We equip narrow-aisle pallet warehouses, and our customers cannot staff their late shifts.
We need a driverless three-way forklift: a very-narrow-aisle truck that takes pallets from the left, ahead and the right.

1. Volume: 60 trucks a year. Aim for a build cost of €70,000 each, with little spent on tooling.
2. Load: 1,000 kg at a 500 mm load centre, on pallets 1,200 mm wide and 1,000 mm deep, lifted to 6 m, also at full side reach.
3. Aisle: 1,700 mm clear. Steel guide rails run along it, 120 mm high and 1,350 mm apart. Stored pallets must stand wholly outside the aisle.
4. Pallets are collected from the floor ahead, with fork tops down to 50 mm. The lowest rack beam is at 300 mm.
5. Doorways are 3,200 mm high. The truck passes them with a pallet on its forks.
6. Speed: 2 m/s along the aisle; floor to 6 m, laden, within 35 s.
7. Duty: 20 pallets an hour, four hours between charges.
8. It charges itself at our 48 V docks. These have four level contacts one above another, 48 mm apart, centred 248 mm above the floor, on the truck's right.
9. Empty mass: 4,800 kg at most.
10. Our fitters must be able to stand on it and drive it by hand while they set up a site, under an overhead guard with the 1,880 mm headroom of ISO 6055.
11. Driverless safety to ISO 3691-4. Loss of power must stop the truck and hold the load.
12. Forks to ISO 2328 class II, so that sites can change them.
13. Dry indoor halls with flat concrete floors.

You are a general industrial truck builder with sheet, plate, machining, welding and paint shops. Foundries, forges, extruders, plastics moulders, gear cutters, heat treaters, electronics assemblers and the usual catalogue suppliers are within reach.

---

## What a pallet at full reach asks

The aisle's edge is 850 mm from the truck's centre line, and the pallet must stand beyond it. Its load centre then lies about 1,370 mm out: 9.81 kN x 1.366 m = 13.4 kN m, sideways, at 6 m. With the forks ahead, the load hangs 1,781 mm in front of the mast rails, or 17.5 kN m. The side case is the harder one, because a mast is a narrow ladder in that direction.

## A head that swings, on low legs

A truck that turns to face the rack needs an aisle longer than itself, and the wheelbase alone is 1,870 mm. Telescopic forks reach both sides, but do not collect a pallet ahead. So the forks hang on a pivot at the end of a boom, and the boom slides across a frame on the mast.

The boom travels 635 mm each way and the fork face is 231 mm from the pivot, so a pallet is set down from 866 mm outward. With the boom at the opposite end, the fork tips draw back to 646 mm from the centre.

A counterbalanced chassis would have its front axle near the mast, with the forward load some 1.78 m ahead of it. Two low legs carry the front load axle to within 1.16 m of that load. The forks still reach the floor ahead, beyond the leg tips. The price is that sideways forks stay above the legs.

## Three mast stages under a 3.2 m door

Two stages are too short. With 3,200 mm rails, the inner frame loses 654 mm to its rollers and the carriage 864 mm. That leaves 2,546 + 2,336 = 4,882 mm of lift, and nearly 6 m is needed. Three nested frames with rails to 2,820 mm give 4,200 mm. Another 1,820 mm is free lift inside the closed mast, so a pallet passes a doorway with the mast down.

The rails are S355 channels, 160 x 65 x 20 mm. Forward bending is mild: the load's 17.5 kN m over two rails of 196 cm³ is 45 MPa, and two braces to the body steady the mast fore and aft. The side load sets the rest: solid inner ties, shear webs between the rollers and a closed box beam across the mast head.

Each moving frame's rollers sit at its foot, so under side load it leans on the head of the frame outside it, across a 3 mm gap. Bronze plugs in the rail heads, standing 1.5 mm proud, take that contact and keep steel off steel.

Two 50 mm cylinders raise the mast. The inner frame, head and load, about 2,270 kg, rise at twice the rod speed, and the 560 kg middle frame at rod speed: (2 x 2,270 + 560) x 9.81 = 50 kN. The pair gives 51 kN at 130 bar and 62 kN at the relief valve. Plug friction at full reach may bring the demand to 55 kN. The 45 mm rod buckles at about 73 kN over the 2,384 mm from strap to pad; one cylinder gives 31 kN at most.

## Sliding and swinging a tonne

On the boom, the load's lever about the pivot makes 7.2 kN m. The boom's rollers stand 130 mm apart. Alone they would see 55 kN or more, above the 50 kN static rating of their side rollers. Two racks, 634 mm apart, with both pinions on one shaft, hold the boom square instead, at about 11 kN per rack from the load. A 200 N m hydraulic motor on a 40 mm pitch radius gives 5 kN of travel force. I estimate roller drag, slope and starting at about 3 kN, still to be tested.

The forks swing by a chain round a 65.1 mm radius sprocket, pulled by two cylinders. Half a turn takes 204.5 mm of their 220 mm stroke. At 130 bar one pulls 20.6 kN, or 1,340 N m. A 3% lean, bush friction and a one-second start ask for about 900 N m. Ordinary cylinders and chain suit the cost aim better than a special rotary actuator. The 60 mm pivot runs in bronze bushes 123 mm apart: the load's 58 kN on 60 x 50 mm is 19 MPa.

## One driven wheel, one castor that locks

Rolling drag at 2% of 6,470 kg is 1.27 kN, or 242 N m at the 382 mm wheel. A 6.5 kW motor through a bought 21:1 gearbox gives 580 N m and up to 2.2 m/s. Steering a wheel loaded with 20 kN on the spot takes about 400 N m (0.4 x 20 kN x 0.05 m); the geared steering motor gives 450 N m, and 900 N m at peak.

The castor is sprung, so that the drive wheel keeps its grip on uneven floors. A spring under a raised load would let the truck lean, so a hydraulic lock makes the castor rigid when the forks are above 500 mm, or when current fails.

Each leg has two 150 mm wheels rated at 2,500 kg. I estimate 37 kN on the loaded leg, or 18.5 kN per wheel. The rear axle sits 0.4 mm higher, so that both share the load as the leg bends.

## Power, hoses and stopping

A 48 V, 400 Ah battery lies low, over steel slabs, where its 650 kg is also ballast. Hoses for the boom pass over the mast on 60 mm radius sheaves, above their 45 mm limit, then through an energy chain above the lower track.

The wheel brake, 60 N m x 21 / 0.191 m = 6.6 kN, stops the laden truck from 2.2 m/s in about 2.4 m. Half a second of reaction adds 1.1 m. Those 3.5 m lie inside the rear scanner's 4 m field, but brake wear and the scanner's tolerance aren't in the sum. A laden stop must be measured before release; if it outruns the field, the speed must be held to 2 m/s, where the same sum gives 3.0 m. Brake and holding valves close by springs. Relays in a safety controller cut their current, whatever the drives do.

## Cut plate for sixty trucks

Castings would need patterns for dozens of large pieces. Chassis, mast and head are therefore welded from laser-cut, flame-cut and sawn steel. That asks for flat shapes, with machining kept to seats and bores. The two covers are vacuum formed in ABS, with 8° of draft, since sixty sets a year do not repay injection moulds. Wheels, gearbox, cylinders, rollers, chains, forks and sensors are bought.

## Building it, and reaching it later

The chassis is filled from below, from above and through the right-hand door. The mast is nested on its own, with its plugs, cylinders and carriage, then lowered with its two trunnions into seats on the legs, bolted at a band, shimmed plumb and braced. Boom, pivot and forks follow, then guard and covers. The battery rolls out through the right-hand door. Chain adjusters sit at the ends reached from the floor.

## Against the brief

- **Load at 6 m:** height met. Fork tops reach 6,065 mm unladen. At full side reach I estimate that the laden fork tips sag by 40 mm: 6,065 - 40 = 6,025 mm. The free-lift cylinders' stroke of 910 mm is sized for that; 30 mm less would leave the tips at 5,965 mm. Stability to be tested: I estimate the centre of mass 130 mm inside the tipping line, a 4.5% slope. The forks may sway about 50 mm sideways.
- **Aisle:** the truck fits, with its frame 1,553 mm over the bolt heads. Pallets wholly outside: met. They stand 16 mm clear with the truck centred, and 7 mm when it stands askew: 10 mm of play at guide rollers 1,985 mm apart shifts a corner by 9 mm, and 635 + 231 - 9 = 857 mm. For this the fork carrier stands 150 mm from its pivot, against swing pads 40 mm thick. At 135 mm that corner would reach 8 mm into the aisle. The longer carrier costs under 3 mm of the stability margin.
- **Guide rails:** met, 1,340 mm over the rollers.
- **Floor pick-up:** met, 45 mm. **Lowest beam:** met; sideways forks stop at 200 mm, or 260 mm over the taller scanners, so no pallet can be stored on the floor beside the aisle.
- **Doorways:** met, 2,921 mm at most with the mast shut.
- **Travel speed:** met body first, 2.2 m/s. Missed forks first: 1.2 m/s, for the front scanners' range. Scanners with a longer field must replace them, sized from a measured stop at 2 m/s with a pallet ahead. Such scanners are some 60 mm taller, so sideways forks and a pallet carried ahead must ride 60 mm higher over them. The model that follows doesn't have these scanners yet, and they hold up its release.
- **Lift time:** 28 s at rated speeds; met.
- **Four hours' duty:** to be tested. About 3 kWh an hour from 14.4 kWh usable gives 4.8 h. **Twenty pallets an hour:** not shown. That leaves 180 s each, and the cycle must still be worked out for a site's longest run.
- **Dock:** met, four bars at 48 mm pitch, centred at 248 mm.
- **Mass:** missed. Chassis with ballast 1,765, battery 650, mast 1,760, head 820 and the rest 475 make an estimated 5,470 kg. Shedding 670 kg would cost ballast, and so stability, or mast stiffness: can the buyer accept 5,470 kg? The release waits for the answer.
- **Driving by hand:** met, from a standing floor with a console and a dead-man pedal.
- **Headroom:** met as drawn, 1,883 mm from the floor mat to the guard's rim. Welded work this tall can vary by more than the 3 mm to spare, so the posts must grow by 10 mm before release. Posts 50 mm shorter would leave 1,833 mm. The signal lamp stands on top of the roof, because hung beneath it, it would leave 1,803 mm. There the roof box, 78 mm taller, hides it from the left, so a second lamp must stand on the roof's left edge. The model that follows doesn't have that lamp yet, and it holds up the release.
- **ISO 3691-4 and power loss:** to be tested, with the power cut at full speed and again during a laden lift. The performance level of each safety function must be worked out first.
- **Forks:** met, 407 mm class II carrier.
- **Dry halls, flat floors:** not yet met. The load wheels have no rocker, so a 1 mm step may briefly put one at about 1.2 times its rolling rating. Wheels rated above 3,000 kg, or a rocker, must therefore be drawn in before release, and then tested in laden runs over such steps.
- **Cost:** not costed; the whole parts list must be priced against the €70,000 first. Cut-plate weldments, formed covers, the chain swing and catalogue units serve it.

The wear plugs can only be renewed with the mast frames drawn apart.

design.py (build123d, millimetres) builds the pieces and their assembly, and ends with product, the parts list, where each made piece names the folder of its shop programs. Its other words: bodies: what moves as one, the first standing still; joins: how the copies of a body hold; joints: a tree, each at 0 in the pose drawn; stops: copies that meet at the end of a range; couples: gears, screws, belts and cables; rolls: how it runs on the floor; springs: their two ends; cables: drawn only; order: each copy with the way it comes from, and how far; show: about six seconds of the product at work; along: threaded on before the wire is fixed; carries: the load of its use; yearly: how many are made in a year; spec: the ratings, loads, sizes and flows of such a product; drives: what moves each axis; tools: tool points with their payload. Part 1 of 8:

FILE: design.py
"""Automated three-way forklift, 1,000 kg, 6 m lift. x is the truck's right, y points to the forks, z is up."""
import math
from functools import cache

from build123d import *


MAST_STROKE, MAST_OUT = 2100, 1050  # main cylinders; the inner frame rises twice as far
FREE_STROKE = 910  # free-lift cylinders, fully out; the carriage rises twice as far
RACK_M, TRAVERSE = 4, 635  # module of the racks; travel each way from the middle
BOOM_X = 6 * math.pi * RACK_M  # the boom stands six teeth right of the middle
PIVOT_Y = 1600
DRIVE_X, DRIVE_Y = -290, -779  # steering axis

# ---- Body
BODY_X, BODY_FRONT, BODY_REAR, BODY_TOP = 535, -35, -995, 1290
SHELL_T, CORNER_R, CORNER_Y, CREASE_X = 8, 50, -905, 365
INSIDE_X = BODY_X - SHELL_T
FACET = math.degrees(math.atan2(CORNER_Y - BODY_REAR, BODY_X - CREASE_X))
SKIRT_Z, SILL_Z = 128, 370
SLOPE_Y, SLOPE = -580, 10  # the motor cover falls to the rear from here, in degrees
RIGHT_TOP, RIGHT_LOW, RIGHT_DIP = 1310, 1228, (-600, -730)
DOOR_SEAM, ENTRY = -849, 90  # rear door's seam; the operator's entry ends this far along the right facet
SIDE_VENT, DOOR_VENT, LOW_VENT = (-300, 1088), (-203, 892), (75, 500)
WHEEL_NOTCH_Z, SCANNER_NOTCH, OVAL = 218, (82, 232), (82, 288, 86, 66)
WALL_T, FRONT_WALL_Y, REAR_WALL_Y = 12, -62, -570  # rear faces of the bulkheads
BAY_Y0, BAY_Y1 = REAR_WALL_Y + WALL_T, FRONT_WALL_Y
BAY_Y = (BAY_Y0 + BAY_Y1) / 2
PARTITION_X = 95
BASE_Z, BASE_T = 35, 20
SHELF_X, SHELF_Z, SHELF_Y = 420, 1245, -260
DECK_Z, DECK_T, DECK_X = 891, 10, 410  # aluminium: it leads the inverters' heat to the fins beneath
DECK_TOP = DECK_Z + DECK_T
DECK_SCREWS = [(x, y) for x in (-390, 390) for y in (BAY_Y0 + 18, BAY_Y1 - 18)]
MAST_WINDOW, BAY_WINDOW = (0, 1100, 780, 130), (-90, 1050, 340, 280)  # ways for hoses and cables
HORN_AT, HORN_D, HORN_EAR = (-400, 1100), 90, 56  # on the rear bulkhead, facing the door's vents
BRACKET_X, BRACKET_Y, BRACKET_Z, BRACKET_BOLTS = 465, 205, (850, 980), [(400, 880), (400, 950)]
TRUNNION_Y, TRUNNION_Z, TRUNNION_D, TRUNNION_X, SADDLE_L, SADDLE_W, SADDLE_BOLT = 565, 225, 60, 455, 220, 55, 75
BRACE_X, BRACE_LOW, BRACE_HIGH = 558, (-270, 1200), (315, 2720)
DOUBLER, FAN, FAN_SEAT_T, FAN_SCREWS = (-330, 1176, 12), (120, 25, 115.6), 8, [(a, b) for a in (-52.5, 52.5) for b in (-52.5, 52.5)]
BRACE_L = math.dist(BRACE_LOW, BRACE_HIGH)
BRACE_LEAN = math.degrees(math.atan2(BRACE_HIGH[0] - BRACE_LOW[0], BRACE_HIGH[1] - BRACE_LOW[1]))
BRACE_D, EYE_L, EYE_T, BRACE_FOOT, BRACE_NUT, BRACE_GAP = 42, 60, 25, 250, 40, 110
BRACE_ROD, BRACE_HEX = 220, 20
EYE_PLAY = 1.5  # under the washer, for plate that is rolled 1 over
BRACE_TUBE = round(BRACE_L) - 2 * EYE_L - BRACE_FOOT - 2 * BRACE_NUT - BRACE_GAP

# ---- Legs and wheels
LEG_X0, LEG_X1, LEG_Y0, LEG_Y1, LEG_TOP, LEG_T, LEG_DECK_T, LEG_OPEN = 445, 585, -560, 1255, 150, 20, 15, 920
LEG_X = (LEG_X0 + LEG_X1) / 2
POCKET_X, CHEEK_LAP = 395, 200  # the wheel pocket is widened inward by a lapped cheek
WHEEL_X, AXLE_L = (POCKET_X + LEG_X1 - LEG_T) / 2, LEG_X1 - POCKET_X + LEG_T
LOAD_D, LOAD_W, AXLE_Y = 150, 160, (1010, 1175)
AXLE_SET = 0.4  # the rear axles lie this much higher, so that the wheels of a leg share its load as it bends
AXLES = [(AXLE_Y[0], LOAD_D / 2 + AXLE_SET), (AXLE_Y[1], LOAD_D / 2)]
WHEEL_BEARING = AXLE_D, BEARING_D, BEARING_W = 35, 80, 21  # 6307
GUIDE_X, GUIDE_OUT, GUIDE_D, GUIDE_H, GUIDE_PIN, LUG_T, LUG_Z = 630, 70, 80, 60, 20, 12, (40, 114)
GUIDES = [(s * GUIDE_X, y) for y in (LEG_Y1 + LEG_DECK_T + GUIDE_OUT, LEG_Y0 - LEG_DECK_T - GUIDE_OUT) for s in (-1, 1)]
LOAD_WHEELS = [(s * WHEEL_X, y, z) for s in (-1, 1) for y, z in AXLES]
LEG_FRONT, LEG_TIE_T, LEG_CORE_L = LEG_Y1 + LEG_DECK_T, 70, 1000
CASTOR, CASTOR_Z, CASTOR_D, CASTOR_W, CASTOR_TRAIL = (345, -775), 235, 180, 80, 50  # twin wheels
CASTOR_TRAVEL, CASTOR_POT, CASTOR_SPRING = 8, 112, (-14, 105)  # each way from ride height; the spring's seats
CASTOR_BOLTS = [(x, y) for x in (-60, 60) for y in (-60, 60)]
LOCK_D, LOCK_BORE, LOCK_ROD, LOCK_VALVE = 46, 40, 20, (-165, -115, 36)  # the lock cylinder inside the spring, and its valve
FRONT_SCANNER, SCANNER_EAR, SCANNER_SHELF = (290, LEG_FRONT + 60), 50, (150, 115, 20)  # they scan 120 above the floor
SCANNER_LEAD_Z = BASE_Z + SCANNER_SHELF[2] + 20
ZONE_AT, ZONE, ZONE_SCREWS = (-LEG_X, 800), (96, 50, 36), [(-36, 0), (36, 0)]  # floor-zone sensor, under the traverse frame
FLOOR_SCREWS = [(165, -620), (440, -890)]
PEDAL_AT, PEDAL, PEDAL_WAY_Z = (235, -700), (170, 110, 16), 378  # dead-man pedal
BUMPER_Z, BUMPER_X, BUMPER_REAR, BUMPER_FRONT, BUMPER_R, BUMPER_T = 72, 600, -1080, -700, 260, 6
APRON_T, APRON_SCREW_Z = 3, 140
APRON_SCREWS = [((-BODY_X, -730), (-1, 0, 0)), ((-BODY_X, -830), (-1, 0, 0)), ((130, BODY_REAR), (0, -1, 0)), ((320, BODY_REAR), (0, -1, 0)), ((BODY_X, -760), (1, 0, 0))]

# ---- Battery and ballast
BALLAST_BOLTS, BALLAST_T = [(-250, 0), (250, 0)], (100, 60)
BALLAST_TOP = BASE_Z + BASE_T + sum(BALLAST_T)
BATTERY, TRACK_H, TRACK_Y, TRACK_SCREW, STOP_SCREW = (830, 414, 530), 40, 140, 450, (475, 40)  # the plan of a DIN 43531 A crate
BATTERY_Z, BATTERY_GUIDE_Z = BALLAST_TOP + TRACK_H, 560
TRACK_SCREWS = [(x, y) for x in (-TRACK_SCREW, TRACK_SCREW) for y in (-TRACK_Y, TRACK_Y)]
STOP_SCREWS = [(s * STOP_SCREW[0], t * STOP_SCREW[1]) for s in (-1, 1) for t in (-1, 1)]

# ---- Doors, covers, charging block
DOOR_T, DOOR_Z, DOOR_PIVOT, DOOR_LATCH = 3, (374, 1228), (-516, -884), (-22, 870)
HATCH_Y, HATCH_Z, HATCH_PIVOT, HATCH_HINGES, HATCH_LATCH = -566, (BATTERY_Z - 10, 890), (517, -40), (320, 760), (-290, 832)
LATCH_SLOT, LATCH_SCREW, LATCH_AXIS, LATCH_DEEP = (25, 81), 46, 26, 33
COVER_T, POST_L, COVER_DRAFT, COVER_GAP = 3.6, 55, 8, 1
COVER_H = POST_L + COVER_T
DECK_COVER_X = 462
DECK_POSTS = [(x, y) for x in (-436, 436) for y in (-300, -520)]
MOTOR_POSTS = [(-492, -60), (-492, -190), (60, -330)]  # on the slope
STOP_BUTTON, PALM_STOP, CONSOLE, CONSOLE_SCREW = (-430, -390), (390, -220), (-270, -450), 110
KEY_SWITCH, MODE_CONTROLS = (150, -500), [(x, -500) for x in (215, 280, 345)]  # mode selector, reset and recovery
PAD_HOLES = [(-690, z) for z in (1020, 1065, 1110)]
CHARGE, CHARGE_SIZE, CHARGE_FRAME_T, CHARGE_T = (-748, 248), (315, 230), 25, 35
CHARGE_BARS, CHARGE_BAR, CHARGE_STUD, CHARGE_CABLE = (-72, -24, 24, 72), (204, 28, 8), 70, (-678, 200)
CHARGE_SCREWS = [(a, b) for a in (-112, 112) for b in (-96, 96)]
BAR_SUNK, SLEEVE_D, SLEEVE_COLLAR, LUG = 6, 16, 3, (17, 2.5, 25)  # copper sleeves carry clamp and current through the plastic
SLEEVE_L = CHARGE_T - BAR_SUNK + 0.1
HANDLE_D, HANDLE_FRONT, HANDLE_ALONG, HANDLE_Z = 25, -730, 96, (1170, 1285, 940)

# ---- Drive unit and pump
WHEEL_D, WHEEL_W, WHEEL_PCD = 382, 142, 110
PLATE_Z, PLATE_T = 500, 25
PLATE_TOP = PLATE_Z + PLATE_T
RING_Z, RING_H, STEER_M, RING_TEETH, STEER_TEETH, STEER_ANGLE = 432, 30, 3, 90, 18, -40
STEER_R = STEER_M * (RING_TEETH + STEER_TEETH) / 2
BEVEL_X, BEVEL_RATIO, HELICAL_RATIO, STEER_RATIO = 100, 6, 3.5, 60
MOTOR_H, BRAKE_H, PUMP_AT, PLATE_WAY, STEER_BORE = 355, 66.3, (-22, -690), (55, -607), 25
MOTOR_SEAT, SLEW_SEAT, SLEW_LIP, RING_BORE, STEER_SEAT, SLIP, SLEW_SLIP = 120, 204, 5, 130, 40, 0.04, 0.15  # spigots put motor, slewing bearing and gearbox on one axis


def polar(r, count, first=0, about=(0, 0)):
    return [(about[0] + r * math.cos(a), about[1] + r * math.sin(a)) for a in (math.radians(first + 360 * k / count) for k in range(count))]


DRIVE, GEAR_GUARD_SCREWS = (DRIVE_X, DRIVE_Y), [(40, -54), (40, 54)]
STEER_AT = polar(STEER_R, 1, STEER_ANGLE, DRIVE)[0]
ENCODER_ANGLE, ENCODER_EAR = 120, 46
ENCODER_AT = polar(STEER_R, 1, ENCODER_ANGLE, DRIVE)[0]
ENCODER_SCREWS = polar(ENCODER_EAR, 2, ENCODER_ANGLE + 90, ENCODER_AT)
RING_SCREWS, SLEW_SCREWS, MOTOR_SCREWS = polar(80, 6, 30), polar(117, 6, 50), polar(120, 3, 20)
BRAKE_SCREWS, STEER_SCREWS, PUMP_SCREWS = polar(72.5, 3, 90), polar(62, 2, 50), polar(100, 3, 110)

# ---- Units on the deck: centre and size
TANK_AT, TANK, TANK_T, TANK_EAR = (-245, -385), (280, 280, 300), 3, 15
TANK_PORT, FILTER_Y, FILTER_SCREWS, FILTER_SEAT_T = (60, 36), 60, [(-46, 0), (46, 0)], 10  # the port stays under oil with all cylinders out
TANK_SCREWS = [(x, y) for x in (-TANK[0] / 2 - TANK_EAR, TANK[0] / 2 + TANK_EAR) for y in (-100, 100)]
UNITS = {"Traction inverter": ((55, -455), (210, 190, 90)), "Pump inverter": ((275, -455), (210, 190, 90)), "Steering controller": ((-5, -297), (130, 110, 55)),
         "Converter": ((122, -297), (110, 110, 55)), "Fuse block": ((218, -285), (64, 130, 45)), "Main contactor": ((335, -315), (120, 70, 95)),
         "Charge contactor": ((335, -245), (100, 44, 70)), "Main fuse": ((335, -190), (120, 40, 40)), "Minus bar": ((335, -132), (130, 56, 35)),
         "Vehicle controller": ((-88, -122), (160, 100, 45)), "Safety controller": ((-88, -207), (160, 60, 75)), "Valve block": ((-288, -160), (230, 110, 130))}
PORT_PITCH = 40  # room for the hoses' nuts and a spanner
BATTERY_WAY, PLUG_AT, PLUG, POLE_PITCH = (235, -150), (355, -150), (90, 90, 45), 44  # the connector hangs under the deck, behind the battery door
PLUG_SCREWS = [(-20, y) for y in (-56, 56)]
SINK_AT, SINK, SINK_FINS = (150, -450), (400, 160, 48), 15
SINK_SCREWS = [(x, y) for x in (-190, 190) for y in (-35, 35)]
BOARD_AT, BOARD, BOARD_HOLES, STANDOFF = (102, -145), (150, 90, 1.6), [(x, y) for x in (-70, 0, 70) for y in (-40, 40)], 10
BOARD_CASE, CASE_FLOOR, CASE_LID = (176, 124, 56), 8, 5
CASE_FEET, CASE_CORNERS = [(-94, -40), (94, 40)], [(x, y) for x in (-82, 82) for y in (-56, 56)]
BOARD_COILS, BOARD_SUPPLY, BOARD_INPUTS = [(x, 28) for x in (-44, -22, 0, 22)], (55, -30), (-60, -24)  # sockets

# ---- Mast; heights are those of the closed mast
RAIL_W, RAIL_H, RAIL_T, RAIL_Y = 160, 65, 20, 550
RAIL_REAR, RAIL_FRONT = RAIL_Y - RAIL_W / 2, RAIL_Y + RAIL_W / 2
OUTER_X, RAIL_STEP = 440, RAIL_H + 3
MIDDLE_X, INNER_X, CARRIAGE_X = (OUTER_X - k * RAIL_STEP for k in (1, 2, 3))
SOLE_TOP, RAIL_FOOT, RAIL_TOP = 60, 70, 2820
STRIP_W, STRIP_T = 50, 4  # hard strips on the channels' webs, under the side rollers
WEAR_HEAD, WEAR_STEM, WEAR_SEAT_H = (20, 1.5), (10, 8), 11  # wear plugs: their heads take half the gap between two frames' rails
WEAR_SEATS = [(s * (RAIL_W - RAIL_T) / 2, RAIL_TOP - 20 - 25 * k) for s in (-1, 1) for k in range(4)]  # in the flange tips of outer and middle rails
ROLLER_D, ROLLER_STUD, ROLLER_REACH, ROLLER_Z = RAIL_W - 2 * RAIL_T - 0.6, 40, RAIL_STEP - RAIL_T - STRIP_T - 0.3, (125, 660)
COLLAR_Z, COLLAR_T, COLLAR_X, BAND_X, COLLAR_IN, GUSSET_X = (300, 990), 25, 465, 480, 262, 375
GIRDLE_Z, GIRDLE_T, GIRDLE_X, GIRDLE_REAR, GIRDLE_TIP = 1915, 60, 515, 170, 470  # its arms are widest beside the cylinders
POST, POST_Y, POST_X = 60, 230, (-410, 0, 410)
CAP_Z, CAP_T, CAP_SIDE_T, CAP_BAR_T, CAP_Y = (2600, RAIL_TOP), 12, 40, 15, 212
CAP_REAR, CAP_FRONT, CAP_SWEEP, CAP_TOE = 175, POST_Y + POST / 2, 75, 5  # the cap is a closed box that keeps the rails from spreading
NOSE_X, NOSE_Y, NOSE_Z, NOSE_T, LIDAR_Y = 220, 0, (2680, 2785), 5, 60
RAM_X, RAM_Y, RAM_D, ROD_D, RAM_PAD_Z, RAM_PAD_T = 403, 390, 65, 45, 2265, 25
RAM_END, RAM_BASE, RAM_PORT = 25, 40, 20  # gland and piston; the base, with the oil port under the piston
SHEAVE_R, SHEAVE_W, SHEAVE_PIN, SHEAVE_Y, SHEAVE_Z, CHAIN_X = 60, 55, 30, 345, 2470, 244
RISE_Y, FALL_Y = SHEAVE_Y - SHEAVE_R, SHEAVE_Y + SHEAVE_R
SHEAVE_BEARING = (55, 34)  # SL04 5006: outside diameter, width
CHAIN_D, CHAIN_W = 18, 30.7  # ISO 4347 LH1244 leaf chain: height of the plates, width over the pins
HOSE_W, HOSE_X, HOSE_D, LINE_D, LANES = 58, 301.5, 14, 10, (-20, -3, 20)  # two hoses and the head's cable, side by side
CLAMP_X, CLAMP_T, CLAMP_H, CLAMP_SCREWS, CLAMP_PLATE_T = (-40, 27), 15, 25, (-33, 9.5), 3
CLAMP_MID = sum(CLAMP_X) / 2
SLACK_OFF, SLACK_SCREWS = 60, [(-24, 0), (24, 0)]  # slack-chain switches, from their chains
SLACK_Y, SLACK_SKEW = RISE_Y - SLACK_OFF, SLACK_OFF * math.sqrt(0.5)
TAKE_UP = 85  # of each chain's adjuster: over 3% of the longest chain, which is its wear limit
SWITCH_STAND = (70, 30, TAKE_UP)
ARM_X, ARM_T, ARM_H, CHEEK_X, SHEAVE_CHEEK_T, HEAD_TOP, BRIDGE_T = 331, 30, 200, 201, 15, 2560, 25
MIDDLE_TIES, INNER_TIES = (175, 680, 1300, 1920), (200, 620, 1670, 2720)  # heights: middles of the first, undersides of the others
MIDDLE_TIE, INNER_TIE, TOP_TIE, TOP_ARM = (60, 160, 10), (50, 100), (140, 80, 10), (50, 120)  # the inner ties are solid
MIDDLE_WEB_T, INNER_WEB_T, SPINE = 10, 12, 70  # shear webs between the rollers, and the head cheeks' depth along the rails
OVERRUN, CARRIAGE_STOP = 10, (40, 2772)  # stops beyond the cylinders' strokes keep inner frame and carriage in their rails
FREE_X, FREE_Y, FREE_D, FREE_CLAMP, FREE_SHEAVE_Z, FREE_BASE_Z = 380, 695, 60, 1630, 2812, 2714
RAM_BRACKET_T, RAM_BRACKET_X, SHEAVE_BASE_T, ANCHOR_LUG_T, CHAIN_LUG_T = 40, 62, 25, 25, 25
FREE_TOP, FREE_OFF = FREE_BASE_Z - FREE_STROKE - 20, SHEAVE_R * math.sqrt(0.5)
FREE_FOOT = FREE_TOP - FREE_STROKE - 2 * RAM_END - RAM_BASE
FREE_HOSE = (495, 715, FREE_BASE_Z - 100)
STRAP_SCREWS = [(475, RAM_Y - 35), (475, RAM_Y + 35)]  # on the neutral line of the girdle's arm
DRAW_WIRE, DRAW_WIRE_SCREWS, DRAW_WIRE_H = (0, 588), [(-45, 0), (45, 0)], 90

FRAME_X, FRAME_Y, FRAME_Z0, FRAME_Z1, BEAM_H, END_T = 760, 790, 4190, 4868, 80, 15
TRACK_MID = FRAME_Y + RAIL_W / 2
SIDE_Z, SIDE_T, CARRIAGE_ROLLERS, CHAIN_LUG_Z = (4090, 4870), 25, (4055, 4800), 4440
BACK_Y, BACK_Z, BACK_T = 655, (4110, 4690), 15
RACK, RACK_TEETH, PINION_TEETH, RACK_SCREWS = 40, 111, 20, range(-640, 641, 160)
RACK_Y = FRAME_Y + RAIL_W
SHAFT_BEARING = SHAFT_D, SHAFT_BEARING_D, SHAFT_BEARING_W = 40, 80, 18  # 6208
SHAFT_SEAT, SHAFT_FIT, PINION_BORE = SHAFT_BEARING_D - 0.015, SHAFT_D + 0.008, SHAFT_D + 0.04  # M6 and k5 for the bearings
BEARING_CAP, BEARING_CAP_SCREWS = (112, 6), polar(48, 3, 90)
MESH_ROOM = 1  # the pinions stand off by this much, for the rollers' play and the rolled tracks' tolerance
SHAFT_Y, PINION_W, PINION_L, PINION_PIN, PINION_COLLAR = RACK_Y + RACK - RACK_M + RACK_M * PINION_TEETH / 2 + MESH_ROOM, 44, 74, 59, 3
PINION_HUB, PINION_NECK = 60, SHAFT_D + 10
SAE_PILOT, SAE_PILOT_H, SAE_BOLT, SPINDLE_D, SPINDLE_L = 82.55, 6.35, 53.2, 25, 55  # SAE J744 A two-bolt flange, keyed shaft
KEYWAY = (8, 3.3, 48)  # DIN 6885: width, depth in the hub, length
BEAM_TOP, TROUGH_T, TROUGH_H, DRAG_W, DRAG_H, DRAG_END = FRAME_Z0 + RAIL_H + BEAM_H, 2, 20, 26, 60, 20  # energy chain, on its side
DRAG_L, DRAG_ROOM, DRAG_LIFT = 830, 10, 2  # its length, room for its bend at the frame's end, and its moving end's height over the trough
DRAG_X = TRAVERSE + SHEAVE_R + DRAG_W / 2 + DRAG_ROOM + END_T - FRAME_X  # the chain's ends, from the middles of frame and boom
DRAG_EAR, STAND_H = DRAG_W / 2 + 20, 170
JUNCTION, JUNCTION_AT, JUNCTION_SCREWS = (36, 56, 30), (26, -75), [(8, -16), (8, 16)]  # on the clamp stand, from the clamp
DRAG_SCREWS = [(x, DRAG_EAR) for x in (-2, DRAG_END + 2)]
FLAG_X, FRAME_EYE_X = -600, -465
SADDLE_X, SADDLE_ROLLER, BOOM_T = 125, 65, 25
FLOOR_TOP, ROOF_Z = FRAME_Z0 - 3, FRAME_Z1 + 3
BOOM_W, CHEEK_T, BOOM_REAR, BOOM_DECK, WEB_Y, HOOD_Z, HOOD_KNEE, SADDLE_FRONT = 110, 12, 1000, 4335, 1085, 4470, 1400, 1160
HOOD_SLOPE = math.degrees(math.atan2(ROOF_Z - HOOD_Z, HOOD_KNEE - SADDLE_FRONT))
HOOD_T, HOOD_SCREW_Y, HOOD_SCREW_UP, HOOD_WAY_Y = 3, 1455, 380, PIVOT_Y - 110
PIVOT_D, HUB_D, BUSH_D, THRUST_H = 60, 110, 70, 17
SPROCKET_TEETH, CHAIN_PITCH, SWING_Z, SWING_RAM_Y, SWING_FEET = 16, 25.4, 4413, (1010, 1305), (1120, 1265)
SPROCKET_R = round(CHAIN_PITCH / 2 / math.sin(math.pi / SPROCKET_TEETH), 1)
SWING_STROKE = math.pi * SPROCKET_R
SWING_RAM_STROKE, SWING_RESERVE, SWING_GLAND, SWING_PISTON = 220, 10, 30, 25  # a piston has this reserve left when the carrier meets its pad
SWING_TAKE_UP, SWING_BOLT_X, JACK_Y, JACK_T = 10, 19, 1315, 30  # jack screws push the barrels back in their slots as the chain wears
SPROCKET_SCREWS, SPROCKET_DOWELS, RETAINER_SCREWS, SWING_RAM_D = polar(40, 6), polar(40, 3, 30), polar(20, 2, 90), 60
SPROCKET_HUB = 100  # inside the chain's link plates: ISO 606 allows 101.8
FORK_L, FORK_W, FORK_T, FORK_H, FORK_Z, FORK_SPREAD = 1050, 122, 40, 575, 3925, 255
TIP_L, TIP_W, PHOTOCELL = 120, 84, (30, 20, 7)
PALLET_Z, PALLET_W, PALLET_H, PALLET_SCREWS = 75, 40, 60, [(-36, 0), (36, 0)]  # in the carrier's middle, between the forks at every notch
FORK_STOPS = (-414, 0, 414)  # screw heads that end the forks' way
APRON_H, APRON_LIP, APRON_RISE = 407, 16, 76  # ISO 2328 class II A fork carrier
LIP_H, LIP_SLOPE = 13, 20  # its lips are sloped behind, for the forks' hooks
LIP_BEVEL = LIP_H * math.tan(math.radians(LIP_SLOPE))
CARRIER_W, CARRIER_BACK, CARRIER_T, CARRIER_Z = 900, 150, 25, FORK_Z + APRON_RISE
CARRIER_FACE = CARRIER_BACK + CARRIER_T + APRON_LIP
PIVOT_LUG_T, CARRIER_FLOAT = 25, 1  # forks that are set down lift the carrier by less than the swing encoder's gap
LUG_LOW, LUG_HIGH = FLOOR_TOP - BOOM_T - CARRIER_FLOAT - PIVOT_LUG_T, BOOM_DECK + THRUST_H
PAD_AT, BOOM_VALVE_Z = (1290, 4350), 4580

# ---- Overhead guard, roof box and screen
GUARD_X, GUARD_Y, GUARD_POST, GUARD_FOOT_T, KNEE_Z, KNEE_Y = 487, -160, (40, 80), 12, 2000, -400
GUARD_Z, GUARD_H, GUARD_REAR, GUARD_R, GUARD_BAR_Y = 2255, 60, -915, 120, -250
GUARD_TOP, GUARD_FOOT_Z = GUARD_Z + GUARD_H, SHELF_Z + 20
GUARD_BOLTS = [(x, GUARD_Y + y) for x in (445, 498) for y in (-65, 65)]
SLATS, ROOF_T, ROOF_Y = (-300, -180, -60, 60, 180, 300), 8, (-925, -410)
BOX, BOX_Y, LID_H, BOX_T, BOX_FOOT, BOX_LIP_T = (740, 435, 130), -702, 62, 2, 25, 6
BOX_Z = GUARD_TOP + ROOF_T + BOX_FOOT
BOX_SCREWS = [(x, y) for x in (-240, 240) for y in (-170, 170)]
LID_SCREW_X, BOX_WAY, BOX_GLAND = 250, (-120, 150), (-310, 65)
BOX_UNITS = {"Navigation computer": ((-180, -30), (240, 170, 70)), "Radio": ((200, 20), (90, 140, 45))}
LAMP_AT, CAMERA_AT, EAR, LIDAR_EAR = (425, -785), (0, -835), 44, 62
ARM_AT, ARM_Z, SCREEN_AT, SCREEN, SCREEN_TILT = (-365, -465), 1850, (-245, -472, 1858), (430, 315, 57), 6
ARM_SCREWS = [(x, y) for x in (-38, 38) for y in (-35, 35)]
SCREEN_POSTS = [(x, y) for x in (-198, 198) for y in (-140, 140)]
DISPLAY, DISPLAY_X, BUTTONS = (290, 195), -25, [(170, 80), (170, 0), (170, -55), (170, -100)]
SCREEN_WAY, SCREEN_BACK_T, PANEL_HOLE = (0, -60), 5, 22.5

EDGE_BREAK = 0.3  # cut edges that a hand meets are broken with a hand bevelling tool before painting
CLEAR = {3: 3.4, 4: 4.5, 5: 5.5, 6: 6.6, 8: 9, 10: 11, 12: 13.5, 16: 17.5, 20: 22}
CLINCH = {4: (5.4, 7.9, 2), 6: (8.7, 11, 4)}  # self-clinching nuts: hole, body, height
PITCH = {3: 0.5, 4: 0.7, 5: 0.8, 6: 1, 8: 1.25, 10: 1.5, 12: 1.75, 16: 2, 20: 2.5, 22: 1.5, 24: 3}
UP, DOWN, RIGHT, LEFT, AHEAD, BACK = (0, 0, 1), (0, 0, -1), (1, 0, 0), (-1, 0, 0), (0, 1, 0), (0, -1, 0)
SIDES = (-1, 1)
CUT = Mode.SUBTRACT
ON_BASE = (Align.CENTER, Align.CENTER, Align.MIN)


# ======== Sketch and feature tools
def outline(*corners, mode=Mode.ADD):
    """A closed outline in the open sketch; a third number rounds that corner."""
    with BuildSketch(mode=Mode.PRIVATE) as shape:
        Polygon(*[c[:2] for c in corners], align=None)
        for x, y, radius in (c for c in corners if len(c) == 3):
            fillet(shape.vertices().sort_by_distance((x, y, 0))[0], radius)
    add(shape.sketch, mode=mode)


def mirrored(*half):
    """The corners of an outline that is symmetric about its second axis, from its right half."""
    return [*half, *[(-c[0], *c[1:]) for c in reversed(half)]]


def rect(u0, u1, v0, v1, r=0, mode=Mode.ADD):
    with Locations(((u0 + u1) / 2, (v0 + v1) / 2)):
        if r:
            RectangleRounded(abs(u1 - u0), abs(v1 - v0), r, mode=mode)
        else:
            Rectangle(abs(u1 - u0), abs(v1 - v0), mode=mode)


def discs(d, points, mode=Mode.ADD):
    with Locations(*points):
        Circle(d / 2, mode=mode)


def holes(d, points):
    discs(d, points, CUT)


def window(u, v, wide, high, mode=CUT):
    rect(u - wide / 2, u + wide / 2, v - high / 2, v + high / 2, min(wide, high, 200) / 4, mode)


def about(centre, points):
    return [(centre[0] + a, centre[1] + b) for a, b in points]


def both_sides(points):
    return [(s * a, b) for s in SIDES for a, b in points]


def strip(path, t, r):
    """The section of bent sheet: path is one face, the metal lies to its left, r is the inside radius."""
    points = [Vector(*p) for p in path]
    ways = [(b - a).normalized() for a, b in zip(points, points[1:])]
    near, far = [], []
    for k, p in enumerate(points):
        a, b = ways[max(k - 1, 0)], ways[min(k, len(ways) - 1)]
        q = p + Vector(-a.Y - b.Y, a.X + b.X) * (t / (1 + a.dot(b)))
        turn = a.cross(b).Z
        radii = ((), ()) if abs(turn) < 1e-6 else ((r + t,), (r,)) if turn > 0 else ((r,), (r + t,))
        near.append((p.X, p.Y, *radii[0]))
        far.append((q.X, q.Y, *radii[1]))
    outline(*near, *reversed(far))


def vent(centre, lengths, pitch):
    """A diamond of level slots; the two middle rows are bridged."""
    for k, length in enumerate(lengths):
        v, u = centre[1] + (k - (len(lengths) - 1) / 2) * pitch, centre[0] - length / 2
        first = length * (0.3 if k % 2 else 0.6)
        for start, run in [(u, first), (u + first + 14, length - first - 14)] if length == max(lengths) else [(u, length)]:
            with Locations((start + run / 2, v)):
                SlotOverall(run, 11)


def at(point, way=UP):
    """A place whose z points along way."""
    return Location(Plane(origin=point, x_dir=(0, 1, 0) if abs(way[0]) > 0.9 else (1, 0, 0), z_dir=way))


def drill(d, depth, *places, mode=CUT):
    """Holes that start at each place and run against its z."""
    with Locations(*places):
        Cylinder(d / 2, depth, align=(Align.CENTER, Align.CENTER, Align.MAX), mode=mode)


def countersink(d, *places):
    """The 90 degree seat of an ISO 10642 head."""
    with Locations(*places):
        Cone(d / 2, 1.12 * d, 0.62 * d, align=(Align.CENTER, Align.CENTER, Align.MAX), mode=CUT)


def round_bar(d, z0, z1, centre=(0, 0), mode=Mode.ADD):
    with Locations((*centre, z0)):
        Cylinder(d / 2, z1 - z0, align=ON_BASE, mode=mode)


def block(x0, x1, y0, y1, z0, z1, mode=Mode.ADD):
    with Locations(((x0 + x1) / 2, (y0 + y1) / 2, (z0 + z1) / 2)):
        Box(abs(x1 - x0), abs(y1 - y0), abs(z1 - z0), mode=mode)


def on_top(points, z):
    return [Pos(a, b, z) for a, b in points]


def deburred(blank, t):
    """A cut plate t thick with the edges of both its sides broken, but for those of round holes."""
    with BuildPart() as plate:
        add(blank)
        normals = {}
        for face in plate.faces():
            for edge in face.edges():
                normals.setdefault(edge, []).append(face.normal_at(edge @ 0.5))
        square = [edge for edge, sides in normals.items() if sides[0].dot(sides[-1]) < math.cos(math.radians(45))]
        chamfer([edge for edge in square if not (edge.is_closed or math.isclose(edge.length, t, abs_tol=0.001))], EDGE_BREAK)
    return plate.part


def involute(module, teeth, backlash):
    """A spur gear's outline with a tooth on +x, in the open sketch."""
    pitch = module * teeth / 2
    base, tip, root = pitch * math.cos(math.radians(20)), pitch + module, pitch - 1.25 * module
    roll = lambda r: math.tan(math.acos(base / r)) - math.acos(base / r)
    half = lambda r: (math.pi * module - 2 * backlash) / (4 * pitch) + roll(pitch) - roll(max(r, base))
    spot = lambda r, a: (r * math.cos(a), r * math.sin(a))
    low = max(base, root + 0.3 * module)
    radii = [low + (tip - low) * k / 5 for k in range(6)]
    foot = half(low) + (0.2 * module + 0.25 * (low - root)) / root
    with BuildSketch(mode=Mode.PRIVATE) as gear:
        with BuildLine():
            for a in (2 * math.pi * k / teeth for k in range(teeth)):
                for s in SIDES:
                    flank = [spot(r, a + s * half(r)) for r in radii]
                    Spline(*flank)
                    Spline(spot(root, a + s * foot), *[spot(root + up * (low - root), a + s * (half(low) + out * module / root)) for up, out in ((0.14, 0.17), (0.45, 0.05))], flank[0])  # the hob's fillet
                ThreePointArc(spot(tip, a - half(tip)), spot(tip, a), spot(tip, a + half(tip)))
                ThreePointArc(spot(root, a + foot), spot(root, a + math.pi / teeth), spot(root, a + 2 * math.pi / teeth - foot))
        make_face()
    add(gear.sketch)


# ======== Stock shapes that several pieces share
def flat_bar(length, width, t, bores=()):
    """A rectangular plate centred on its underside; bores are (diameter, points)."""
    with BuildPart() as plate:
        with BuildSketch():
            Rectangle(length, width)
            for d, points in bores:
                holes(d, points)
        extrude(amount=t)
    return plate.part


def box_tube(w, h, wall, length):
    with BuildPart() as tube:
        with BuildSketch():
            RectangleRounded(w, h, 2 * wall)
            RectangleRounded(w - 2 * wall, h - 2 * wall, wall, mode=CUT)
        extrude(amount=length)
    return tube.part


def ring(outside, bore, length, edge=0):
    with BuildPart() as piece:
        with BuildSketch():
            Circle(outside / 2)
            Circle(bore / 2, mode=CUT)
        extrude(amount=length)
        if edge:
            chamfer(piece.edges().filter_by(GeomType.CIRCLE), edge)
    return piece.part


def turned(*profile):
    """A turned piece from its half section, as (radius, z)."""
    with BuildPart() as piece:
        with BuildSketch(Plane.XZ):
            outline(*profile)
        revolve(axis=Axis.Z)
    return piece.part


def channel(length, studs=()):
    """Mast channel with its back on x = 0, open to -x, and reamed seats for roller studs."""
    with BuildPart() as rail:
        with BuildSketch():
            rect(-RAIL_H, 0, -RAIL_W / 2, RAIL_W / 2)
            rect(-RAIL_H, -RAIL_T, RAIL_T - RAIL_W / 2, RAIL_W / 2 - RAIL_T, mode=CUT)
        extrude(amount=length)
        if studs:
            drill(ROLLER_STUD, RAIL_T, *[at((0, 0, z), RIGHT) for z in studs])
    return rail.part


def tray(length, width, height, t):
    """A sheet with four walls folded up; the corners are relieved, then welded and ground."""
    with BuildPart() as pan:
        for plane, span, run in ((Plane.XZ, length, width), (Plane.YZ, width, length)):
            with BuildSketch(plane):
                strip([(-span / 2, height), (-span / 2, 0), (span / 2, 0), (span / 2, height)], t, t)
            extrude(amount=run / 2 - 2 * t, both=True)
            with BuildSketch(plane):
                for s in SIDES:
                    rect(s * span / 2, s * (span / 2 - t), 3 * t, height)
            extrude(amount=run / 2 - t - 0.2, both=True)
    return pan.part


def rim_deburred(blank, t):
    """A tray t thick with the edges of its rim broken."""
    with BuildPart() as pan:
        add(blank)
        chamfer([edge for edge in pan.edges().group_by(Axis.Z)[-1] if edge.length > 2 * t], EDGE_BREAK)
    return pan.part


def headed_pin(d, grip, groove, seat):
    """A pin with its head on z = 0, a press seat under it, and a DIN 471 groove (diameter, width) at the end of its grip."""
    r, tight, end = d / 2 - 0.02, d / 2 + 0.03, -grip - groove[1] - 3.5
    return turned((0, 4), (d / 2 + 3.5, 4), (d / 2 + 4, 3.5), (d / 2 + 4, 0), (tight, 0), (tight, 0.5 - seat), (r, -seat), (r, -grip), (groove[0] / 2, -grip),
                  (groove[0] / 2, -grip - groove[1]), (r, -grip - groove[1]), (r, end + 1), (r - 1, end), (0, end))


def body_plan(inset, front):
    """The body's outline seen from above, moved inward by inset."""
    crease, corner = math.tan(math.radians(FACET / 2)), math.tan(math.radians(45 - FACET / 2))
    r = max(CORNER_R - inset, 5)
    return mirrored((BODY_X - inset, front), (BODY_X - inset, CORNER_Y + inset * corner, r), (CREASE_X - inset * crease, BODY_REAR + inset, r))


def facet_point(s, along, inset=0):
    """A point on the left or right corner facet, along from the crease."""
    c, n = math.cos(math.radians(FACET)), math.sin(math.radians(FACET))
    return (s * (CREASE_X + along * c - inset * n), BODY_REAR + along * n + inset * c)


LEFT_FACET = Plane(origin=(*facet_point(-1, 0), 0), x_dir=(-math.cos(math.radians(FACET)), math.sin(math.radians(FACET)), 0),
                   z_dir=(math.sin(math.radians(FACET)), math.cos(math.radians(FACET)), 0))
REAR_FACE = Plane.XZ.offset(-BODY_REAR)


def slope_z(y):
    return BODY_TOP + (y - SLOPE_Y) * math.tan(math.radians(SLOPE))


def unit_screws(centre, size):
    return about(centre, [(s * (size[0] / 2 - 9), s * (size[1] / 2 - 9)) for s in SIDES])


# ======== Chassis
def body_shell_blank():
    with BuildPart() as shell:
        with BuildSketch(Plane.XY.offset(SKIRT_Z)):
            outline(*body_plan(0, BODY_FRONT))
            outline(*body_plan(SHELL_T, 0), mode=CUT)
        extrude(amount=RIGHT_TOP - SKIRT_Z)
        with BuildSketch(Plane.XY.offset(SILL_Z)):  # rear door and operator's entry
            outline((-600, DOOR_SEAM), (-600, -1100), facet_point(1, ENTRY, -100), facet_point(1, ENTRY, 100))
        extrude(amount=RIGHT_TOP, mode=CUT)
        with BuildSketch(Plane.YZ):  # top edge of the left side
            outline((-900, slope_z(-900)), (SLOPE_Y, BODY_TOP), (BODY_FRONT, BODY_TOP, 60), (BODY_FRONT, 1000), (0, 1000), (0, 1400), (-900, 1400))
        extrude(amount=-600, mode=CUT)
        with BuildSketch(Plane.YZ):  # top edge of the right side, and the battery door's opening
            outline((-1100, RIGHT_LOW), (RIGHT_DIP[1], RIGHT_LOW, 80), (RIGHT_DIP[0], RIGHT_TOP - 1, 80), (BODY_FRONT, RIGHT_TOP - 1, 60), (BODY_FRONT, 1000), (0, 1000), (0, 1400), (-1100, 1400))
            rect(HATCH_Y, 0, *HATCH_Z)
        extrude(amount=600, mode=CUT)
        with BuildSketch(Plane.YZ):  # through both sides: seat on the legs, vent, brace stud
            rect(LEG_Y0 - LEG_DECK_T - 2, 0, 0, LEG_TOP)
            vent(SIDE_VENT, (70, 160, 215, 215, 160, 70), 32)
            discs(25, [(BRACE_LOW[0], BRACE_LOW[1])])
        extrude(amount=600, both=True, mode=CUT)
        with BuildSketch(LEFT_FACET):  # the notch at the drive wheel runs round the crease
            outline((-30, 0), (135, 0), (135, SKIRT_Z), (60, WHEEL_NOTCH_Z, 20), (-30, WHEEL_NOTCH_Z))
        extrude(amount=30, both=True, mode=CUT)
        with BuildSketch(REAR_FACE):
            outline((-390, 0), (-140, 0), (-140, SKIRT_Z), (-190, WHEEL_NOTCH_Z, 20), (-390, WHEEL_NOTCH_Z))
            rect(-SCANNER_NOTCH[0], SCANNER_NOTCH[0], 0, SCANNER_NOTCH[1], 8)
            with Locations(*both_sides([OVAL[:2]])):
                RectangleRounded(*OVAL[2:], 28)
            discs(CLEAR[6], both_sides([(18, SCANNER_NOTCH[1] + 18)]))
        extrude(amount=30, both=True, mode=CUT)
        drill(CLEAR[6], SHELL_T, *[at((*p, APRON_SCREW_Z), way) for p, way in APRON_SCREWS])
        drill(8, SHELL_T, *[at((BODY_X, *p), RIGHT) for p in about(CHARGE, CHARGE_SCREWS)])
        drill(68, SHELL_T, at((BODY_X, *CHARGE_CABLE), RIGHT))
    return shell.part


def make_body_shell():
    return deburred(body_shell_blank(), SHELL_T)


def make_base_plate():
    return flat_bar(2 * LEG_X0, BAY_Y1 - BAY_Y0 + 2 * WALL_T, BASE_T, [(20, BALLAST_BOLTS)])


def make_front_bulkhead():
    with BuildPart() as wall:
        with BuildSketch(Plane.XZ):
            outline(*mirrored((LEG_X0, BASE_Z + BASE_T), (LEG_X0, LEG_TOP), (INSIDE_X, LEG_TOP), (INSIDE_X, GUARD_FOOT_Z), (DECK_COVER_X, GUARD_FOOT_Z), (DECK_COVER_X, BODY_TOP)))
            window(*MAST_WINDOW)
        extrude(amount=-WALL_T)
    return wall.part


def make_rear_bulkhead():
    with BuildPart() as wall:
        with BuildSketch(Plane.XZ):
            outline(*mirrored((LEG_X0, BASE_Z + BASE_T), (LEG_X0, LEG_TOP), (INSIDE_X, LEG_TOP), (INSIDE_X, BODY_TOP)))
            window(*BAY_WINDOW)
            holes(5, about(HORN_AT, both_sides([(HORN_EAR, 0)])))
        extrude(amount=-WALL_T)
    return wall.part


def partition_blank():
    rear = BODY_REAR + DOOR_T
    with BuildPart() as wall:
        with BuildSketch(Plane.YZ):
            outline((REAR_WALL_Y, 340), (REAR_WALL_Y, BODY_TOP), (SLOPE_Y, BODY_TOP), (rear, slope_z(rear)), (rear, SILL_Z + 1), (BODY_REAR + SHELL_T, SILL_Z + 1), (BODY_REAR + SHELL_T, 340))
            holes(16, [(PEDAL_AT[1], PEDAL_WAY_Z)])
        extrude(amount=SHELL_T)
    return wall.part


def make_partition():
    return deburred(partition_blank(), SHELL_T)


def drive_plate_blank():
    with BuildPart() as plate:
        with BuildSketch():
            corners = [(PARTITION_X, REAR_WALL_Y), (-INSIDE_X, REAR_WALL_Y), (-INSIDE_X, -800), (-470, -800), (-440, -930), (-350, -975), (PARTITION_X, -975)]
            outline(*about((-DRIVE_X, -DRIVE_Y), corners))
            steer, pump, encoder, way = about((-DRIVE_X, -DRIVE_Y), [STEER_AT, PUMP_AT, ENCODER_AT, PLATE_WAY])
            holes(MOTOR_SEAT, [(0, 0)])
            holes(CLEAR[10], SLEW_SCREWS)
            holes(12, MOTOR_SCREWS + about(pump, PUMP_SCREWS))
            holes(STEER_SEAT, [steer])
            holes(10, about(steer, STEER_SCREWS))
            rect(way[0] - 25, way[0] + 60, way[1] - 25, way[1] + 60, 20, mode=CUT)  # cable way in the corner
            holes(64, [encoder])
            holes(5, about((-DRIVE_X, -DRIVE_Y), ENCODER_SCREWS))
            with Locations(Pos(*steer) * Rot(0, 0, STEER_ANGLE)):
                holes(6, GEAR_GUARD_SCREWS)
        extrude(amount=PLATE_T)
    return plate.part


def make_drive_plate():  # origin on the steering axis
    with BuildPart() as plate:
        add(drive_plate_blank())
        round_bar(SLEW_SEAT, 0, SLEW_LIP, mode=CUT)
    return plate.part


def floor_sketch(gap):
    """The operator's floor inside the shell, about the castor's axis."""
    with BuildSketch(mode=Mode.PRIVATE) as floor:
        outline(*body_plan(SHELL_T + gap, REAR_WALL_Y - gap))
        rect(-600, PARTITION_X + SHELL_T + gap, -1100, 0, mode=CUT)
    with Locations((-CASTOR[0], -CASTOR[1])):
        add(floor.sketch)


def from_castor(points):
    return about((-CASTOR[0], -CASTOR[1]), points)

def make_castor_plate():
    with BuildPart() as plate:
        with BuildSketch():
            floor_sketch(0)
            rect(-CASTOR[0], PARTITION_X + 35 - CASTOR[0], -250, 250, mode=CUT)
            holes(CASTOR_POT + 1, [(0, 0)])
            holes(CLEAR[12], CASTOR_BOLTS)
            holes(12, from_castor(FLOOR_SCREWS))
        extrude(amount=20)
    return plate.part


def make_rear_ballast():
    with BuildPart() as slab:
        with BuildSketch():
            floor_sketch(14)
            rect(-CASTOR[0], PARTITION_X + 40 - CASTOR[0], -250, 250, mode=CUT)
            holes(200, [(0, 0)])
            holes(CLEAR[12], from_castor(FLOOR_SCREWS))
        extrude(amount=100)
    return slab.part


def make_floor_plate():
    with BuildPart() as plate:
        with BuildSketch():
            floor_sketch(2)
            holes(CLEAR[12], from_castor(FLOOR_SCREWS))
            holes(6, from_castor(unit_screws(PEDAL_AT, PEDAL)))
        extrude(amount=12)
        countersink(12, *on_top(from_castor(FLOOR_SCREWS), 12))
    return plate.part


def make_floor_mat():
    with BuildPart() as mat:
        with BuildSketch():
            floor_sketch(4)
            with Locations(*from_castor([PEDAL_AT])):
                RectangleRounded(PEDAL[0] + 4, PEDAL[1] + 4, 2, mode=CUT)
        extrude(amount=5)
    return mat.part


def leg_plate(y0, y1, axles=(), t=LEG_T):
    with BuildPart() as side:
        with BuildSketch(Plane.YZ):
            rect(y0, y1, BASE_Z, LEG_TOP)
            if axles:
                holes(AXLE_D, axles)
        extrude(amount=t)
    return side.part


def leg_side_blank():
    with BuildPart() as side:
        add(leg_plate(LEG_Y0, LEG_Y1, AXLES))
        drill(8, LOAD_D / 2 - BASE_Z, *[at((LEG_T / 2, y, BASE_Z), DOWN) for y in AXLE_Y])  # set screws
    return side.part


def make_leg_side():
    return deburred(leg_side_blank(), LEG_T)


def make_leg_inside():
    return leg_plate(LEG_Y0, LEG_OPEN)


def make_cheek_spacer():
    return leg_plate(LEG_OPEN - CHEEK_LAP, LEG_OPEN, t=LEG_X0 - POCKET_X)


def make_wheel_cheek():
    return leg_plate(LEG_OPEN - CHEEK_LAP + 15, LEG_Y1, AXLES)


def make_leg_deck():  # the upper left one carries the floor-zone sensor
    return flat_bar(LEG_X1 - LEG_X0 - 2 * LEG_T, LEG_OPEN - LEG_Y0, LEG_DECK_T, [(5, about((0, ZONE_AT[1] - (LEG_Y0 + LEG_OPEN) / 2), ZONE_SCREWS))])


LEG_CORE = (LEG_X1 - LEG_X0 - 2 * LEG_T, LEG_TOP - BASE_Z - 2 * LEG_DECK_T)


def make_leg_core():  # fills the leg under the mast: low ballast that stiffens it
    return flat_bar(LEG_CORE[0], LEG_CORE_L, LEG_CORE[1])


def leg_tie_blank():
    return flat_bar(2 * (POCKET_X - LEG_T), LEG_TOP - BASE_Z, LEG_TIE_T, [(20, both_sides([(FRONT_SCANNER[0], SCANNER_LEAD_Z - (BASE_Z + LEG_TOP) / 2)]))])


def make_leg_tie():  # joins the legs' tips; the front scanners' leads pass through it
    return deburred(leg_tie_blank(), LEG_TIE_T)


def make_scanner_shelf():  # origin under the scanner
    wide, deep, t = SCANNER_SHELF
    root = LEG_FRONT - FRONT_SCANNER[1]
    with BuildPart() as shelf:
        with BuildSketch():
            outline(*mirrored((wide / 2, root), (wide / 2, root + deep, 40)))
            holes(5, both_sides([(SCANNER_EAR, 0)]))
        extrude(amount=t)
    return shelf.part


def make_leg_end():
    return flat_bar(LEG_X1 - LEG_X0, LEG_TOP - BASE_Z, LEG_DECK_T)


def make_leg_tip():
    return flat_bar(AXLE_L, LEG_TOP - BASE_Z, LEG_DECK_T)


def make_guide_lug():  # origin at the roller's pin
    with BuildPart() as lug:
        with BuildSketch():
            outline((-125, -GUIDE_OUT), (LEG_X1 - GUIDE_X, -GUIDE_OUT), (48, 0, 26), (0, 44, 26), (-125, -40))
            holes(GUIDE_PIN, [(0, 0)])
        extrude(amount=LUG_T)
    return lug.part


def make_guide_pin():
    return headed_pin(GUIDE_PIN, LUG_Z[1] + LUG_T - LUG_Z[0] + 0.2, (19, 1.3), LUG_T)


def make_load_axle():  # tapped M10 at both ends, for a puller
    r, half = AXLE_D / 2 - 0.01, AXLE_L / 2
    return turned((0, 20 - half), (5, 20 - half), (5, -half), (r - 1, -half), (r, 1 - half), (r, half - 1), (r - 1, half), (5, half), (5, half - 20), (0, half - 20))


def make_wheel_spacer():
    return ring(AXLE_D + 9, AXLE_D + 0.3, 4.6)


def make_mast_bracket():
    with BuildPart() as bracket:
        with BuildSketch(Plane.YZ):
            root = FRONT_WALL_Y + WALL_T
            outline((root, 735), (110, BRACKET_Z[0], 200), (BRACKET_Y, BRACKET_Z[0]), (BRACKET_Y, BRACKET_Z[1]), (150, BRACKET_Z[1], 200), (root, 900))
        extrude(amount=20)
    return bracket.part


def make_bracket_flange():
    mid = sum(BRACKET_Z) / 2
    return flat_bar(120, BRACKET_Z[1] - BRACKET_Z[0], 20, [(CLEAR[16], [(x - BRACKET_X + 60, z - mid) for x, z in BRACKET_BOLTS])])


def saddle(height, bolt):
    """Half of a trunnion's seat: origin on the trunnion's axis, the split on y = 0."""
    with BuildPart() as half:
        with BuildSketch():
            rect(-SADDLE_L / 2, SADDLE_L / 2, -height, 0)
            Circle(TRUNNION_D / 2, mode=CUT)
        extrude(amount=SADDLE_W)
        drill(bolt, height, *[at((s * SADDLE_BOLT, 0, SADDLE_W / 2), AHEAD) for s in SIDES])
    return half.part


def make_trunnion_block():
    return saddle(TRUNNION_Z - LEG_TOP, 16)


def make_trunnion_cap():
    return saddle(55, CLEAR[16])


def make_post_shelf():
    with BuildPart() as shelf:
        with BuildSketch():
            rect(SHELF_X - GUARD_X, INSIDE_X - GUARD_X, SHELF_Y - GUARD_Y, FRONT_WALL_Y - GUARD_Y)
            holes(12, about((-GUARD_X, -GUARD_Y), GUARD_BOLTS))
            holes(30, [(0, 0)])
        extrude(amount=20)
    return shelf.part


def make_side_cap():
    return flat_bar(INSIDE_X - SHELF_X, SHELF_Y - BAY_Y0, 8)


def make_deck_ledge():  # against its bulkhead on -y, with an ear for each screw
    with BuildPart() as ledge:
        with BuildSketch():
            outline(*mirrored((DECK_X, -18), (DECK_X, 18, 8), (DECK_X - 40, 18, 8), (DECK_X - 56, 2, 8)))
            holes(8, [(x, 0) for x, y in DECK_SCREWS[::2]])
        extrude(amount=10)
    return ledge.part


def make_cover_tab():
    return flat_bar(54, 60, 8)


def make_cover_post():  # tapped M6
    return turned((3, 0), (6.5, 0), (7, 0.5), (7, POST_L - 0.5), (6.5, POST_L), (3, POST_L))


def make_stud_doubler():  # behind the lower brace stud
    with BuildPart() as doubler:
        with BuildSketch(Plane.YZ):
            rect(DOUBLER[0], FRONT_WALL_Y, DOUBLER[1], SHELF_Z)
            holes(25, [BRACE_LOW])
        extrude(amount=DOUBLER[2])
    return doubler.part


def make_fan_seat():
    return flat_bar(FAN[0] + 20, FAN[0] + 20, FAN_SEAT_T, [(FAN[2], [(0, 0)]), (4, FAN_SCREWS)])


def make_battery_guide():  # against its bulkhead on y = 0, 3 from the crate
    half, out = BATTERY[0] / 2, (BAY_Y1 - BAY_Y0 - BATTERY[1]) / 2 - 3
    with BuildPart() as guide:
        with BuildSketch():
            outline(*mirrored((half, 0), (half, 15), (half - 80, out, 40)))
        extrude(amount=12)
    return guide.part


def brace_stud(boss, stand_off, spigot):
    """A boss with a spigot for its plate, a journal for the brace's eye and an M12 hole."""
    end = stand_off + EYE_T + EYE_PLAY
    return turned((0, -spigot), (11.4, -spigot), (12.4, 1 - spigot), (12.4, 0), (boss / 2, 0), (boss / 2, stand_off), (12.4, stand_off), (12.4, end - 1), (11.4, end), (6, end), (6, end - 30), (0, end - 30))


def make_lower_stud():
    return brace_stud(50, BRACE_X - EYE_T / 2 - BODY_X, SHELL_T + DOUBLER[2])


def make_upper_stud():
    return brace_stud(60, BRACE_X - EYE_T / 2 - OUTER_X - CAP_SIDE_T, CAP_SIDE_T)


def make_brace_eye():
    with BuildPart() as eye:
        with BuildSketch(Plane.YZ):
            Circle(30)
            rect(-BRACE_D / 2, BRACE_D / 2, 0, EYE_L)
            holes(25.2, [(0, 0)])
        extrude(amount=EYE_T / 2, both=True)
    return eye.part


def make_brace_tube():
    return ring(BRACE_D, BRACE_D - 12, BRACE_TUBE)


def make_brace_foot():
    return ring(BRACE_D, BRACE_D - 12, BRACE_FOOT)


def make_brace_nut():  # tapped M24, right-hand
    return turned((12, 0), (BRACE_D / 2, 0), (BRACE_D / 2, BRACE_NUT - 2), (BRACE_D / 2 - 2, BRACE_NUT), (12, BRACE_NUT))


def make_left_brace_nut():  # tapped M24, left-hand
    return make_brace_nut()


def ballast(half, t):
    return flat_bar(2 * half, BAY_Y1 - BAY_Y0 - 12, t, [(CLEAR[20], BALLAST_BOLTS)])


def make_lower_ballast():
    return ballast(LEG_X0 - 6, BALLAST_T[0])


def make_upper_ballast():
    with BuildPart() as slab:
        add(ballast(INSIDE_X - 10, BALLAST_T[1]))
        drill(10, BALLAST_T[1], *on_top(TRACK_SCREWS + STOP_SCREWS, BALLAST_T[1]))
    return slab.part


def make_battery_stop():
    with BuildPart() as stop:
        with BuildSketch(Plane.XZ):
            strip([(0, 100), (0, 0), (85, 0)], 6, 8)
        extrude(amount=70, both=True)
        drill(CLEAR[10], 6, *on_top([(STOP_SCREW[0] - BATTERY[0] / 2 - 1, s * STOP_SCREW[1]) for s in SIDES], 6))
    return stop.part


# ======== Doors and covers
def latch_cut(u, v, screw):
    """Slot and screw holes of a lever latch, in the open sketch."""
    rect(u - LATCH_SLOT[0] / 2, u + LATCH_SLOT[0] / 2, v - LATCH_SLOT[1] / 2, v + LATCH_SLOT[1] / 2, 6)
    discs(screw, [(u, v + s * LATCH_SCREW) for s in SIDES])
